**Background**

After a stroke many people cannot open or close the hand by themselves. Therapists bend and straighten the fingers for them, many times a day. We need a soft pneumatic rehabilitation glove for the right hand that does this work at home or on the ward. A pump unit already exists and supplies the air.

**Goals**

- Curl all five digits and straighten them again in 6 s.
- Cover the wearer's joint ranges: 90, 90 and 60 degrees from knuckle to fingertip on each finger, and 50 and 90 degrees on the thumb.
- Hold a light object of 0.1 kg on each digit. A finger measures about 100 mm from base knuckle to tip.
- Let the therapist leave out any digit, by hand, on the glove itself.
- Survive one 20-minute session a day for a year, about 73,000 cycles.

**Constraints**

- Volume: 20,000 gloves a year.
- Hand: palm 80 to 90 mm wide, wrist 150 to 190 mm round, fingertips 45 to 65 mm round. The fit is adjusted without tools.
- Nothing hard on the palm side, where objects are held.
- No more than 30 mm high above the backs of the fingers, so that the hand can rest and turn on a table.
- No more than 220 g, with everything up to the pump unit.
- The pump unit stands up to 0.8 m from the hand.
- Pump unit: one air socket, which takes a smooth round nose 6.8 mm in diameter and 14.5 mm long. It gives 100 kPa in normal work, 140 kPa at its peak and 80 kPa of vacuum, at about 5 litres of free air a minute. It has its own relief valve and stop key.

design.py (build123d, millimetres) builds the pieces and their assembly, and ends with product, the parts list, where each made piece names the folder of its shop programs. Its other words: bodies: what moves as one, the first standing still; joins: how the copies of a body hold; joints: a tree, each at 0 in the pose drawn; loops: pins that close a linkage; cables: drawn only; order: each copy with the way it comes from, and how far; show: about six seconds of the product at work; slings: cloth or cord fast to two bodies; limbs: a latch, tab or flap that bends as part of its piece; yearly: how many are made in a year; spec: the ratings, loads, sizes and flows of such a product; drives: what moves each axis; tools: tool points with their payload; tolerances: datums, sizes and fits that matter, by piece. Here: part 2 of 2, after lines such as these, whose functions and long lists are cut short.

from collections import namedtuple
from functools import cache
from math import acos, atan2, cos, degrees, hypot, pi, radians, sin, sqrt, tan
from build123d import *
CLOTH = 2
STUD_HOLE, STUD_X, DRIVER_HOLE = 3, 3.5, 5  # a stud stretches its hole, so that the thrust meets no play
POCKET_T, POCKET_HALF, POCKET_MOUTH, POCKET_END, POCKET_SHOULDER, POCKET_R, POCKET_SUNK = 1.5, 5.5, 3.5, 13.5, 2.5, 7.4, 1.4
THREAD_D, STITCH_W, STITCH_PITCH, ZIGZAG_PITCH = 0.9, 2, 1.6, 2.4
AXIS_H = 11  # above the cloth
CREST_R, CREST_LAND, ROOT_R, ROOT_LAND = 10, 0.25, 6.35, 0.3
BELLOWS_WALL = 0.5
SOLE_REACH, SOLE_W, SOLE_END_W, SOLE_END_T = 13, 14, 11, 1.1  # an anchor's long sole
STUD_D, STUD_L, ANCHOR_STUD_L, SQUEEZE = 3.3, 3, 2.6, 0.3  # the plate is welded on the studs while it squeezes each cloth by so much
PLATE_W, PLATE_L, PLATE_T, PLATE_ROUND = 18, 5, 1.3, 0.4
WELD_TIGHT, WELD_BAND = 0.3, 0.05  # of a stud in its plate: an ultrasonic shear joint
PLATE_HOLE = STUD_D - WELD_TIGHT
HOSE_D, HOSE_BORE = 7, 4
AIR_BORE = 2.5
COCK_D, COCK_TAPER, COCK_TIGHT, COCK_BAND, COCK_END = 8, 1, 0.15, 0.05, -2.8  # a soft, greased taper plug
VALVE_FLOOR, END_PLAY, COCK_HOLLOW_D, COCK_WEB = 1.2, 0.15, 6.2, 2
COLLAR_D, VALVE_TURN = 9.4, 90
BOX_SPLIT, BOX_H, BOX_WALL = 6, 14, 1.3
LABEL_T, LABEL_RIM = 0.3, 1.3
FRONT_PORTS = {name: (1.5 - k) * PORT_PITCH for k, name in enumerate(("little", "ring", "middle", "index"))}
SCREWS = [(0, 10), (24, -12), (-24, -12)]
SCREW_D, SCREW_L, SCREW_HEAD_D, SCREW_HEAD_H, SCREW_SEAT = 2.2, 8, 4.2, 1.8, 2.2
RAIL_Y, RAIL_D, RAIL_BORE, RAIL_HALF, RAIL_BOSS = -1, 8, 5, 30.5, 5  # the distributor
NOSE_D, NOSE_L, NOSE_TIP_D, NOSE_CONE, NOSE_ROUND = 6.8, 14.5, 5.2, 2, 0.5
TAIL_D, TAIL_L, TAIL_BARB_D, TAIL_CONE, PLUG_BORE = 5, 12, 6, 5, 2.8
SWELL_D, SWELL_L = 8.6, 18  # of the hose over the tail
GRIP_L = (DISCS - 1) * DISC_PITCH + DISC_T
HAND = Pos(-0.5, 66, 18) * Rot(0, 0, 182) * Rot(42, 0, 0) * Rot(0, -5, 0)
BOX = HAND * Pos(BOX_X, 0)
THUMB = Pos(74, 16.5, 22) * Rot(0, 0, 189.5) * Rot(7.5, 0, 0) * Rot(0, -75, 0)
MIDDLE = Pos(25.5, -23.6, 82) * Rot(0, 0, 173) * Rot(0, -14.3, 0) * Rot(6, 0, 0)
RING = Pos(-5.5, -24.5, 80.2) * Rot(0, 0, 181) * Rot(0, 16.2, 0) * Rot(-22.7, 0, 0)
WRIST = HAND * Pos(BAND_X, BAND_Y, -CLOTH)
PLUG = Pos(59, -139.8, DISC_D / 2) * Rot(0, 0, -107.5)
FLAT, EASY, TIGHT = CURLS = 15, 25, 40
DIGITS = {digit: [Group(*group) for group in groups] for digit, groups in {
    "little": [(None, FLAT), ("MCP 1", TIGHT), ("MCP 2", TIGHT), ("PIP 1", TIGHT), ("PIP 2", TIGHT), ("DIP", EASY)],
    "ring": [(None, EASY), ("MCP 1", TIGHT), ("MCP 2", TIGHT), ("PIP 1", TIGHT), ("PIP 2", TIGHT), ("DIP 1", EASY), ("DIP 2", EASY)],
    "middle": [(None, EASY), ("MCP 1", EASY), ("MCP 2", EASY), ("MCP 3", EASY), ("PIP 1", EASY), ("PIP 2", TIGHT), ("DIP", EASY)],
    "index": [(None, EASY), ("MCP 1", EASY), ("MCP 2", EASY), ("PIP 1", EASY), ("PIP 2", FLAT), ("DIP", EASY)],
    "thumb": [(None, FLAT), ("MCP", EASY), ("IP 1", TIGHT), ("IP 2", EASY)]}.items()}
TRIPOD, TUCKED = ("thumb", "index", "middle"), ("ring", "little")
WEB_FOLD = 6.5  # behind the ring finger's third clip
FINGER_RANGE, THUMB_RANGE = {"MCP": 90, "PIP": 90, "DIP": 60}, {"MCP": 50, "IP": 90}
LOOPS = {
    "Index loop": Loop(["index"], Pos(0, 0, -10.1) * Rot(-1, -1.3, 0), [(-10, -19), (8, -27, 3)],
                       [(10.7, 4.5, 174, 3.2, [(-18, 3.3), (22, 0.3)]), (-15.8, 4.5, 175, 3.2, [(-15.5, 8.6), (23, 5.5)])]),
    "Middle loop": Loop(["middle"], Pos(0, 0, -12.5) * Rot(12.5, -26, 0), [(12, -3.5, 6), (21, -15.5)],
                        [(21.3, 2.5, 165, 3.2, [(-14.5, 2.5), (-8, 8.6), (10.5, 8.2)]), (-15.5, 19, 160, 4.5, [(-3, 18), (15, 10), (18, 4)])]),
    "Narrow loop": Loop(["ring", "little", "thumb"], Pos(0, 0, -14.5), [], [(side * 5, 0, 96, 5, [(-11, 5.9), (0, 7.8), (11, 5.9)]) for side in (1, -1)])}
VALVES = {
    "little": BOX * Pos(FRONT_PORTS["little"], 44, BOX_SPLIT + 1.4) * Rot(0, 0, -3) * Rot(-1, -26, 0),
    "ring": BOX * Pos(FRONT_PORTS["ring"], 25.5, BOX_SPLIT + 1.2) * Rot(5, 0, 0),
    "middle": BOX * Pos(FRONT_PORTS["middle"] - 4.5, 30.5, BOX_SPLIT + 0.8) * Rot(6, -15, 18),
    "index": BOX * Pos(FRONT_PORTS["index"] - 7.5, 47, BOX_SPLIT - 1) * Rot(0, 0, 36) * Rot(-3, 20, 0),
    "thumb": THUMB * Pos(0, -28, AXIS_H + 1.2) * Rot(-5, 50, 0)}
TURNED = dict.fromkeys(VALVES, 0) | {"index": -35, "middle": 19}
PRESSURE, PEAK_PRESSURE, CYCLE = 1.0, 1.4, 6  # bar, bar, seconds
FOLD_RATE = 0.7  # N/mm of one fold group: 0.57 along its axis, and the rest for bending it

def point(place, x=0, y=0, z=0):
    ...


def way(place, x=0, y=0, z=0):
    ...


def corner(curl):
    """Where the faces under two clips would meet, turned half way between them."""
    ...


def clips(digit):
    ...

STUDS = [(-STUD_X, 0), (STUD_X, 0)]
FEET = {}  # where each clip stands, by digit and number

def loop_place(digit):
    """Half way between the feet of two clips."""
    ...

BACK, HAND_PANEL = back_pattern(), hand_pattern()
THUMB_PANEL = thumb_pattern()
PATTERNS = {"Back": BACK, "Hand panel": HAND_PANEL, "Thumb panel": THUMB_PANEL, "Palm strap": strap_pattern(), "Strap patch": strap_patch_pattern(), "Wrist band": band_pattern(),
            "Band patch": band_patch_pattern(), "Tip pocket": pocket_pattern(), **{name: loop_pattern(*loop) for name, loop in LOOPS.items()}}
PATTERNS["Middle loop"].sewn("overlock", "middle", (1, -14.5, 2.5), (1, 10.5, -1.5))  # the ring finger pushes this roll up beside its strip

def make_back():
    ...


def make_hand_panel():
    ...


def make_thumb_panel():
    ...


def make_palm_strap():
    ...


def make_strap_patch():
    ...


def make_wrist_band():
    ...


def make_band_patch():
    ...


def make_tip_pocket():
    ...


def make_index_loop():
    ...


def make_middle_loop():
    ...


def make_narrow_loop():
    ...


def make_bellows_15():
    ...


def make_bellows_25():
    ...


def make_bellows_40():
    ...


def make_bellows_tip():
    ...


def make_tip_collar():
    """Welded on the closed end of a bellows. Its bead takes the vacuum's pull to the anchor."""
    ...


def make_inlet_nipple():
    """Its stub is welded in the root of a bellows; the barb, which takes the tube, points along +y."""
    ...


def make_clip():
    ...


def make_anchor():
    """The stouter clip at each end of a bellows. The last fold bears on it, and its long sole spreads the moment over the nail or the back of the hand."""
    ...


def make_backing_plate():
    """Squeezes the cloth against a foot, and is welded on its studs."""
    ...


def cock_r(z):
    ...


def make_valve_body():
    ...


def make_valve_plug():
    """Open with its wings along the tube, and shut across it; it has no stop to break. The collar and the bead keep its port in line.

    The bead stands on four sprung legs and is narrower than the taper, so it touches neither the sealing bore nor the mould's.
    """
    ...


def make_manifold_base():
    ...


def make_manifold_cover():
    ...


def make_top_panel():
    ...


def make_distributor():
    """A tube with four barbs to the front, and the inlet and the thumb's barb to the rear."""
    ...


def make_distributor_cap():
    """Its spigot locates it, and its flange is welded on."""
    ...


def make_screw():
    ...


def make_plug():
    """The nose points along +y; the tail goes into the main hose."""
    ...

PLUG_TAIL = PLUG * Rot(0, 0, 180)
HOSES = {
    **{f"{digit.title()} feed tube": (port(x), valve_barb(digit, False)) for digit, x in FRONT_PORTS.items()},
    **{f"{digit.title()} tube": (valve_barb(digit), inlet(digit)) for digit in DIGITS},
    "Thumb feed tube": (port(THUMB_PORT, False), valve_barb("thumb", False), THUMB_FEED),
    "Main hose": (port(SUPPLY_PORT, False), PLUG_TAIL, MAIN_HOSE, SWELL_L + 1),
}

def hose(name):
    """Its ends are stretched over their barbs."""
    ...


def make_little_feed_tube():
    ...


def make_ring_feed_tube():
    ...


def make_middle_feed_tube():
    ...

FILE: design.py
def make_index_feed_tube():
    return hose("Index feed tube")


def make_little_tube():
    return hose("Little tube")


def make_ring_tube():
    return hose("Ring tube")


def make_middle_tube():
    return hose("Middle tube")


def make_index_tube():
    return hose("Index tube")


def make_thumb_tube():
    return hose("Thumb tube")


def make_thumb_feed_tube():
    return hose("Thumb feed tube")


def make_main_hose():
    """Its far end is stretched over the plug's tail."""
    run, tail = hose("Main hose"), Plane(HOSES["Main hose"][0].inverse() * PLUG_TAIL)
    with BuildPart() as tube:
        add(run)
        with BuildSketch(tail):
            with BuildLine():
                Spline((HOSE_D / 2 + 0.5, 0), (SWELL_D / 2, TAIL_L - 4), (HOSE_D / 2 - 0.1, SWELL_L))
                Polyline((HOSE_D / 2 - 0.1, SWELL_L), (HOSE_D / 2 - 0.1, 0), (HOSE_D / 2 + 0.5, 0))
            make_face()
        revolve(axis=Axis(tail.origin, tail.y_dir))
        with BuildSketch(tail):
            Polygon((0, 0), (TAIL_D / 2, 0), (TAIL_D / 2, TAIL_L), (HOSE_BORE / 2 - 0.1, TAIL_L + 3), (0, TAIL_L + 3), align=None)
        revolve(axis=Axis(tail.origin, tail.y_dir), mode=Mode.SUBTRACT)
    return tube.part


# ---------------------------------------------------------------- Layout
LAYOUT = []  # piece, place, copy, body


def lay(piece, place, body="hand"):
    copy = f"{piece}-{sum(row[0] == piece for row in LAYOUT) + 1}"
    LAYOUT.append((piece, place, copy, body))
    return copy


def copies(piece, shape):
    return [place * shape for name, place, *_ in LAYOUT if name == piece]


Link = namedtuple("Link", "body place foot clip plate bellows")
LINKS, FINGER_LOOPS, POCKETS = {}, {}, {}
ABOUT = Rot(0, 0, 180)
for digit, groups in DIGITS.items():
    body, LINKS[digit] = "hand", []
    for number, (place, group) in enumerate(zip(clips(digit), [*groups, None])):
        foot, last = FEET.get((digit, number), place), number == len(groups) - 1
        under = POCKET_SUNK + POCKET_T - SQUEEZE if last else CLOTH if group else POCKET_T
        LINKS[digit].append(Link(
            body, place, foot, lay("Clip", foot, body) if group and number else lay("Anchor", foot if group else foot * ABOUT, body),
            lay("Backing plate", foot * Pos(0, 0, SQUEEZE - under), body), group and lay("Bellows tip" if last else f"Bellows {group.curl}", place, body)))
        if last:
            POCKETS[digit] = lay("Tip pocket", clips(digit)[-1], body)
        if group and group.axis:
            body = f"{digit} {group.axis} link"
    lay("Inlet nipple", clips(digit)[0] * Pos(0, 0, AXIS_H) * ABOUT)
    lay("Tip collar", clips(digit)[-1] * Pos(0, 0, AXIS_H), body)
    lay("Valve body", VALVES[digit])
    lay("Valve plug", VALVES[digit] * Rot(0, 0, TURNED[digit]), f"{digit} valve handle")
for name, loop in LOOPS.items():
    for digit in loop.digits:
        FINGER_LOOPS[digit] = lay(name, loop_place(digit) * loop_place(loop.digits[0]).inverse() * PATTERNS[name].place, LINKS[digit][-3].body)
for name in ("Back", "Hand panel", "Thumb panel", "Palm strap", "Strap patch", "Wrist band", "Band patch"):
    lay(name, PATTERNS[name].place)
for name, (start, *_) in HOSES.items():
    lay(name, start)
RAIL = BOX * Pos(0, RAIL_Y, BOX_SPLIT)
for name, place in (("Manifold base", BOX), ("Manifold cover", BOX), ("Top panel", BOX * Pos(0, 0, BOX_H - LABEL_T)), ("Distributor", RAIL), ("Plug", PLUG)):
    lay(name, place)
for side in (1, -1):
    lay("Distributor cap", RAIL * Rot(0, 90 * side, 0) * Pos(0, 0, RAIL_HALF))
for x, y in SCREWS:
    lay("Screw", BOX * Pos(x, y, SCREW_SEAT) * Rot(180, 0, 0))

if __name__ == "__main__":
    assembly = Compound(children=[
        *copies("Hand panel", make_hand_panel()),  # Hand panel
        *copies("Back", make_back()),  # Back
        *copies("Thumb panel", make_thumb_panel()),  # Thumb panel
        *copies("Palm strap", make_palm_strap()),  # Palm strap
        *copies("Strap patch", make_strap_patch()),  # Strap patch
        *copies("Wrist band", make_wrist_band()),  # Wrist band
        *copies("Band patch", make_band_patch()),  # Band patch
        *copies("Index loop", make_index_loop()),  # Index loop
        *copies("Middle loop", make_middle_loop()),  # Middle loop
        *copies("Narrow loop", make_narrow_loop()),  # Narrow loop
        *copies("Tip pocket", make_tip_pocket()),  # Tip pocket
        *copies("Bellows 15", make_bellows_15()),  # Bellows 15
        *copies("Bellows 25", make_bellows_25()),  # Bellows 25
        *copies("Bellows 40", make_bellows_40()),  # Bellows 40
        *copies("Bellows tip", make_bellows_tip()),  # Bellows tip
        *copies("Tip collar", make_tip_collar()),  # Tip collar
        *copies("Inlet nipple", make_inlet_nipple()),  # Inlet nipple
        *copies("Anchor", make_anchor()),  # Anchor
        *copies("Clip", make_clip()),  # Clip
        *copies("Backing plate", make_backing_plate()),  # Backing plate
        *copies("Valve body", make_valve_body()),  # Valve body
        *copies("Valve plug", make_valve_plug()),  # Valve plug
        *copies("Manifold base", make_manifold_base()),  # Manifold base
        *copies("Manifold cover", make_manifold_cover()),  # Manifold cover
        *copies("Top panel", make_top_panel()),  # Top panel
        *copies("Distributor", make_distributor()),  # Distributor
        *copies("Distributor cap", make_distributor_cap()),  # Distributor cap
        *copies("Screw", make_screw()),  # Screw
        *copies("Little feed tube", make_little_feed_tube()),  # Little feed tube
        *copies("Ring feed tube", make_ring_feed_tube()),  # Ring feed tube
        *copies("Middle feed tube", make_middle_feed_tube()),  # Middle feed tube
        *copies("Index feed tube", make_index_feed_tube()),  # Index feed tube
        *copies("Little tube", make_little_tube()),  # Little tube
        *copies("Ring tube", make_ring_tube()),  # Ring tube
        *copies("Middle tube", make_middle_tube()),  # Middle tube
        *copies("Index tube", make_index_tube()),  # Index tube
        *copies("Thumb tube", make_thumb_tube()),  # Thumb tube
        *copies("Thumb feed tube", make_thumb_feed_tube()),  # Thumb feed tube
        *copies("Main hose", make_main_hose()),  # Main hose
        *copies("Plug", make_plug()),  # Plug
    ])


# ---------------------------------------------------------------- The product
YELLOW, BLACK, THREAD_YELLOW, THREAD_BROWN = "#d9920b fabric", "#141416 fabric", "#ecc070 fabric", "#a86c10 fabric"


def made(names, material, finish, **more):
    return {name: {"folder": name.lower().replace(" ", "_"), "material": material, "finish": finish, **more} for name in names}


def xyz(vector):
    return [round(value, 4) for value in vector]


def put(copy, place, travel, **direction):
    return {"put": [copy], "from": xyz(way(place, **direction)), "travel": travel}


def put_by(copy, *moves):
    return {"put": [copy], "path": [xyz(move) for move in moves]}


pieces = {
    **made(PATTERNS, "fabric", BLACK),
    **made(["Back", "Palm strap"], "fabric", YELLOW),
    **made(LOOPS, "fabric", YELLOW, inside=BLACK),
    **made([*[f"Bellows {curl}" for curl in (*CURLS, "tip")], "Tip collar"], "TPU", "black plastic", flexible=True),  # collars and nipples in a harder grade than the groups
    **made(["Inlet nipple"], "TPU", "black plastic"),
    **made(["Anchor", "Clip", "Backing plate"], "acetal (POM)", "black plastic"),
    **made(["Manifold base", "Manifold cover", "Distributor", "Distributor cap", "Plug"], "ABS", "white plastic"),
    **made(["Valve body"], "PP", "white plastic"),
    **made(["Valve plug"], "LDPE", "white plastic"),
    **made(["Top panel"], "PET", "#77797c plastic"),
    "Screw": {"bought": f"TAPPING {SCREW_D}x{SCREW_L}"},
    **{name: {"bought": f"silicone hose {HOSE_D} x {HOSE_BORE}", "material": "silicone", "finish": "black rubber", "tube": HOSE_D} for name in HOSES},
}
bodies = {}
for _, _, copy, body in LAYOUT:
    bodies.setdefault(body, []).append(copy)

# The two hook patches also cling to the loop face under them, which no join names; a pocket's flaps are sewn to each other
joins = [
    ["Back-1", "Hand panel-1", "sew"], ["Thumb panel-1", "Hand panel-1", "sew"], ["Palm strap-1", "Hand panel-1", "sew"], ["Wrist band-1", "Hand panel-1", "sew"],
    ["Strap patch-1", "Palm strap-1", "sew"], ["Band patch-1", "Wrist band-1", "sew"], ["Manifold base-1", "Hand panel-1", "glue"], ["Top panel-1", "Manifold cover-1", "glue"],
    ["Distributor cap-1", "Distributor-1", "weld"], ["Distributor cap-2", "Distributor-1", "weld"], ["Main hose-1", "Distributor-1", "press"], ["Plug-1", "Main hose-1", "press"]]
joints, slings, drives, tools, flows = [], [], [], [], []
# The air pushes on the bellows' mean bore, on a lever from the middle of the cloth, about which each fold group turns
THRUST_PER_BAR, LEVER = 0.1 * pi * (CREST_R + ROOT_R - 2 * BELLOWS_WALL) ** 2 / 4, AXIS_H + CLOTH / 2


def torque(bar, stroke):
    """N m that are left at the end of a group's stroke, where the folds pull back hardest.

    At -0.8 bar the vacuum pulls with 14.8 N. At straight the tightest group pushes back with 5.9 N, which leaves 0.11 N m to open the finger; the others keep 0.13 to 0.15.
    """
    return round((bar * THRUST_PER_BAR - FOLD_RATE * LEVER * radians(stroke)) * LEVER / 1000, 2)


def stroke(digit, group):
    """From its curl at rest to its share of the range of the joint under it."""
    joint = group.axis.split()[0]
    return (THUMB_RANGE if digit == "thumb" else FINGER_RANGE)[joint] / sum(other.axis.split()[0] == joint for other in DIGITS[digit] if other.axis) - group.curl


def hinge(digit, number):
    """Where the cloth bends under a fold group, and how far."""
    group, place = DIGITS[digit][number], clips(digit)[number]
    middle = point(place * corner(group.curl), z=-CLOTH / 2 / cos(radians(group.curl / 2)))
    if digit in TUCKED and number == 1:  # one web carries the knuckles of both, and folds along one line
        place, middle = RING, point(RING, 0, -WEB_FOLD, -CLOTH / 2)
    return {"at": xyz(middle), "axis": xyz(way(place, x=-1)), "range": [-group.curl, stroke(digit, group)]}


def curled(digits, share):
    """The groups of a digit share one air space, so each has the same share of the curl at which it rests."""
    return {f"{digit} {group.axis}": round((share - 1) * group.curl, 1) for digit in digits for group in DIGITS[digit] if group.axis}


pocketing, riveting, looping, bellows_groups, lines = [], [], [], [], []
for number, (digit, links) in enumerate(LINKS.items(), 1):
    nipple, cock, handle, feed, tube = f"Inlet nipple-{number}", f"Valve body-{number}", f"Valve plug-{number}", f"{digit.title()} feed tube-1", f"{digit.title()} tube-1"
    root, tip, collar = links[0], links[-1], f"Tip collar-{number}"
    joins += [[nipple, root.bellows, "weld"], [tube, nipple, "press"], [tube, cock, "press"], [feed, cock, "press"], [feed, "Distributor-1", "press"],
              [collar, tip.clip, "snap"], [FINGER_LOOPS[digit], POCKETS[digit], "sew"], *[[link.plate, link.clip, "weld"] for link in links]]
    for k, (group, link, after) in enumerate(zip(DIGITS[digit], links, links[1:])):
        joins += [[link.bellows, link.clip, "snap"], [link.bellows, after.bellows or collar, "weld"]]
        if group.axis:
            name, rest = f"{digit} {group.axis}", stroke(digit, group)
            joints.append({"name": name, "type": "hinge", "on": link.body, "moves": after.body, **hinge(digit, k), "flexes": link.bellows})
            drives.append({"joint": name, "by": [link.bellows, after.clip], "rated": torque(PRESSURE, rest), "peak": torque(PEAK_PRESSURE, rest), "speed": 90 / (CYCLE / 2)})
    slings += [[FINGER_LOOPS[digit], links[-3].body, links[-2].body], [POCKETS[digit], links[-2].body, tip.body]]
    tools.append({"on": tip.clip, "at": xyz(point(tip.place, y=SOLE_REACH)), "payload_kg": 0.1})

    name, opened, shut = f"{digit} valve", -TURNED[digit], VALVE_TURN - TURNED[digit]
    joints.append({"name": name, "type": "hinge", "on": "hand", "moves": f"{digit} valve handle", "at": xyz(VALVES[digit].position), "axis": xyz(way(VALVES[digit], z=1)),
                   "holds_by": [handle, cock]})
    flows.append({"of": "air", "bar": PRESSURE, "in": xyz(point(PLUG, y=GRIP_L + NOSE_L - 2)), "out": xyz(point(tip.place, z=AXIS_H)), "open": {name: opened},
                  "shut": {name: shut}, "bore": AIR_BORE - 0.4})

    pocketing.append(put(POCKETS[digit], links[-2].place, 30, y=1))
    for link in links:
        riveting += [put(link.clip, link.foot, 10, z=1), put(link.plate, link.foot, 6, z=-1)]
    looping.append(put(FINGER_LOOPS[digit], loop_place(digit), 10, z=-1))
    # A bellows is leak tested with its nipple. That goes into the tube and snaps into its anchor, and the necks are pinched into hook after hook
    bellows_groups.append({"group": f"{digit} bellows", "steps": [
        {"put": [root.bellows]}, put(nipple, root.place, 15, y=-1), *[put(link.bellows, link.place, 10, y=1) for link in links[1:-1]], put(collar, tip.place, 15, y=1)]})
    lines += [{"group": name, "steps": [{"put": [cock]}, put(handle, VALVES[digit], 25, z=1)]}, put(f"@{name}", VALVES[digit], 20, y=1), put(tube, VALVES[digit], 20, y=1)]

# Each strip is part of its panel and bends from its root, led by the studs of its clips; the ring and little fingers' strips share a root.
# For each: its panel, the room that it takes there, the digit that leads it, and two of the links between which it is slung
STRIPS = {
    "ring and little strips": ("Back-1", [[-15.5, -30.5, -80], [70, 7, -6]], "ring", ("little MCP 1", "ring PIP 2")),
    "index strip": ("Back-1", [[-70, -28.5, -50], [-15.5, 70, 30]], "index", ("index MCP 1", "index PIP 1")),
    "middle strip": ("Back-1", [[-25, -33.5, -50], [16, 60, 20]], "middle", ("middle MCP 2", "middle PIP 1")),
    "thumb strip": ("Thumb panel-1", [[-15, 33, -45], [15, 70, 5]], "thumb", ("thumb MCP", "thumb IP 1"))}
limbs, loops = [], []
for name, (panel, room, digit, slung) in STRIPS.items():
    first = LINKS[digit][2]
    limbs.append({"name": name, "of": panel, "box": room, **hinge(digit, 1)})
    loops.append({"between": [name, first.body], "at": xyz(point(first.foot, STUD_X, 0, -CLOTH / 2)), "axis": xyz(way(first.foot, z=1))})
    slings.append([name, *[f"{axis} link" for axis in slung]])

order = [
    *[step for step in lines if "group" in step],
    # The hoses are pushed home in the open, and the box is closed on them
    {"group": "distributor", "steps": [
        {"put": ["Distributor-1"]}, put("Distributor cap-1", BOX, 10, x=1), put("Distributor cap-2", BOX, 10, x=-1),
        *[put(f"{digit.title()} feed tube-1", BOX, 20, y=1) for digit in FRONT_PORTS], put_by("Thumb feed tube-1", way(BOX, y=-10), (100, 0, 0)),
        put_by("Main hose-1", way(BOX, y=-10), (-150, 0, 0))]},
    {"group": "air lines", "steps": [
        {"put": ["@distributor"]}, put("Manifold base-1", BOX, 20, z=-1), put("Manifold cover-1", BOX, 20, z=1), *[put(f"Screw-{k + 1}", BOX, 15, z=-1) for k in range(len(SCREWS))],
        put("Top panel-1", BOX, 10, z=1), *[step for step in lines if "put" in step], put("Plug-1", PLUG, 25, y=1)]},
    {"group": "strap", "steps": [{"put": ["Palm strap-1"]}, put("Strap patch-1", PATTERNS["Strap patch"].place, 40, y=-1)]},
    {"group": "band", "steps": [{"put": ["Wrist band-1"]}, put("Band patch-1", WRIST, 40, y=1)]},
    *bellows_groups,
    {"put": ["Hand panel-1"]}, put("Back-1", MIDDLE, 80, y=1), put("Thumb panel-1", THUMB, 60, z=1), put("@band", WRIST, 40, z=-1), *pocketing, *riveting, *looping,
    {"put": ["@strap"], "in_place": "wound"}, put("@air lines", HAND, 60, z=1), {"put": [f"@{digit} bellows" for digit in DIGITS], "in_place": "wound"}]


def thread(pattern, digit, corners, finish, pitch, offsets):
    """Stitches from corner to corner, each in turn so far in from the line and so far under the face. They go with the nearest clip of their digit."""
    through, facets, along = [], list(pattern.planes), 1
    for start, end in zip(corners, corners[1:]):
        facet, (x0, y0), (x1, y1) = max(start[0], end[0], key=facets.index), pattern.flat(*start[:3]), pattern.flat(*end[:3])
        heading, length = Rot(0, 0, degrees(atan2(x0 - x1, y1 - y0))), hypot(x1 - x0, y1 - y0)
        while along < length:
            inset, depth = offsets[len(through) % len(offsets)]
            x, y, _ = point(Pos(x0, y0) * heading, -inset, along)
            place = pattern.laid(facet, x, y) * heading * Pos(0, 0, THREAD_D / 3 - depth)
            body = min(LINKS[digit], key=lambda link: (link.place.position - place.position).length).body if digit else "hand"
            through.append([body, xyz(place.position), xyz(way(place, y=1))])
            along += pitch
        along -= length
    return {"d": THREAD_D, "finish": finish, "through": through}


# Supply: air alone, -0.8 to +1.4 bar, from the pump unit, which is a cabinet of its own and holds the stop key and the relief valve.
# Plug -> main hose -> distributor -> feed tube -> hand valve -> tube -> bellows, one line for each digit.
OVERLOCK = (THREAD_YELLOW, STITCH_PITCH, [(0, 0), (STITCH_W, 0)])
THREADS = {
    "overlock": [OVERLOCK],
    "safety stitch": [OVERLOCK, (THREAD_BROWN, 2 * STITCH_PITCH, [(STITCH_W + THREAD_D, 0)])],
    "binding": [(THREAD_YELLOW, STITCH_PITCH / 2, [(-THREAD_D / 3, 0), (-THREAD_D / 3, CLOTH)])],
    "zigzag": [(BLACK, ZIGZAG_PITCH, [(-STITCH_W / 2, 0), (STITCH_W, 0)])],
    "box stitch": [(THREAD_BROWN, 2 * STITCH_PITCH, [(0, 0)])]}
cables = [thread(pattern, digit, corners, *kind) for pattern in PATTERNS.values() for stitch, digit, corners in pattern.seams for kind in THREADS[stitch]]

LIFTED = curled(TUCKED, 0.65) | {f"{digit} MCP 1": -DIGITS[digit][1].curl for digit in TUCKED}


def only(digits):
    return {f"{digit} valve": VALVE_TURN * (digit not in digits) - angle for digit, angle in TURNED.items()}


show = [{"move": move, "seconds": seconds} for move, seconds in (
    (only(TRIPOD), 0.4), (curled(TRIPOD, 0), 1.4), (only(DIGITS), 0.4), (LIFTED, 1.4), (curled(TUCKED, 0), 0.9),
    (only(TUCKED), 0.4), (LIFTED, 0.9), (curled(TUCKED, 1), 1.4), (only(DIGITS), 0.4), (curled(TRIPOD, 1), 1.4))]

# The circuit bears the pump's peak pressure, and a fingertip the pull of a clenching finger
loads = [{"in": copy, "bar": PEAK_PRESSURE} for copy in ("Distributor-1", LINKS["middle"][2].bellows)] + [
    {"on": LINKS["index"][-1].clip, "newtons": 17, "way": xyz(way(LINKS["index"][-1].place, y=1))}]

# A valve seals by its plug's tightness alone, so seat and plug are gauged
tolerances = {name: {"features": [{"at": [round(cock_r(COCK_WEB) + tight / 2, 2), 0, COCK_WEB], "size": [-COCK_BAND, COCK_BAND]}]}
              for name, tight in (("Valve body", 0), ("Valve plug", COCK_TIGHT))}
# So are the studs and holes of the shear joints
tolerances |= {name: {"features": [{"at": [x + d / 2, y, -PLATE_T / 2], "size": [-WELD_BAND, WELD_BAND]} for x, y in STUDS]}
               for name, d in (("Clip", STUD_D), ("Anchor", STUD_D), ("Backing plate", PLATE_HOLE))}

product = {
    "name": "Pneumatic rehabilitation glove", "yearly": 20000, "pieces": pieces, "bodies": bodies, "joins": joins, "joints": joints, "limbs": limbs, "loops": loops,
    "slings": slings, "cables": cables, "drives": drives, "tools": tools, "order": order, "show": show, "tolerances": tolerances,
    "spec": {"grams": 205, "flows": flows, "loads": loads},
}
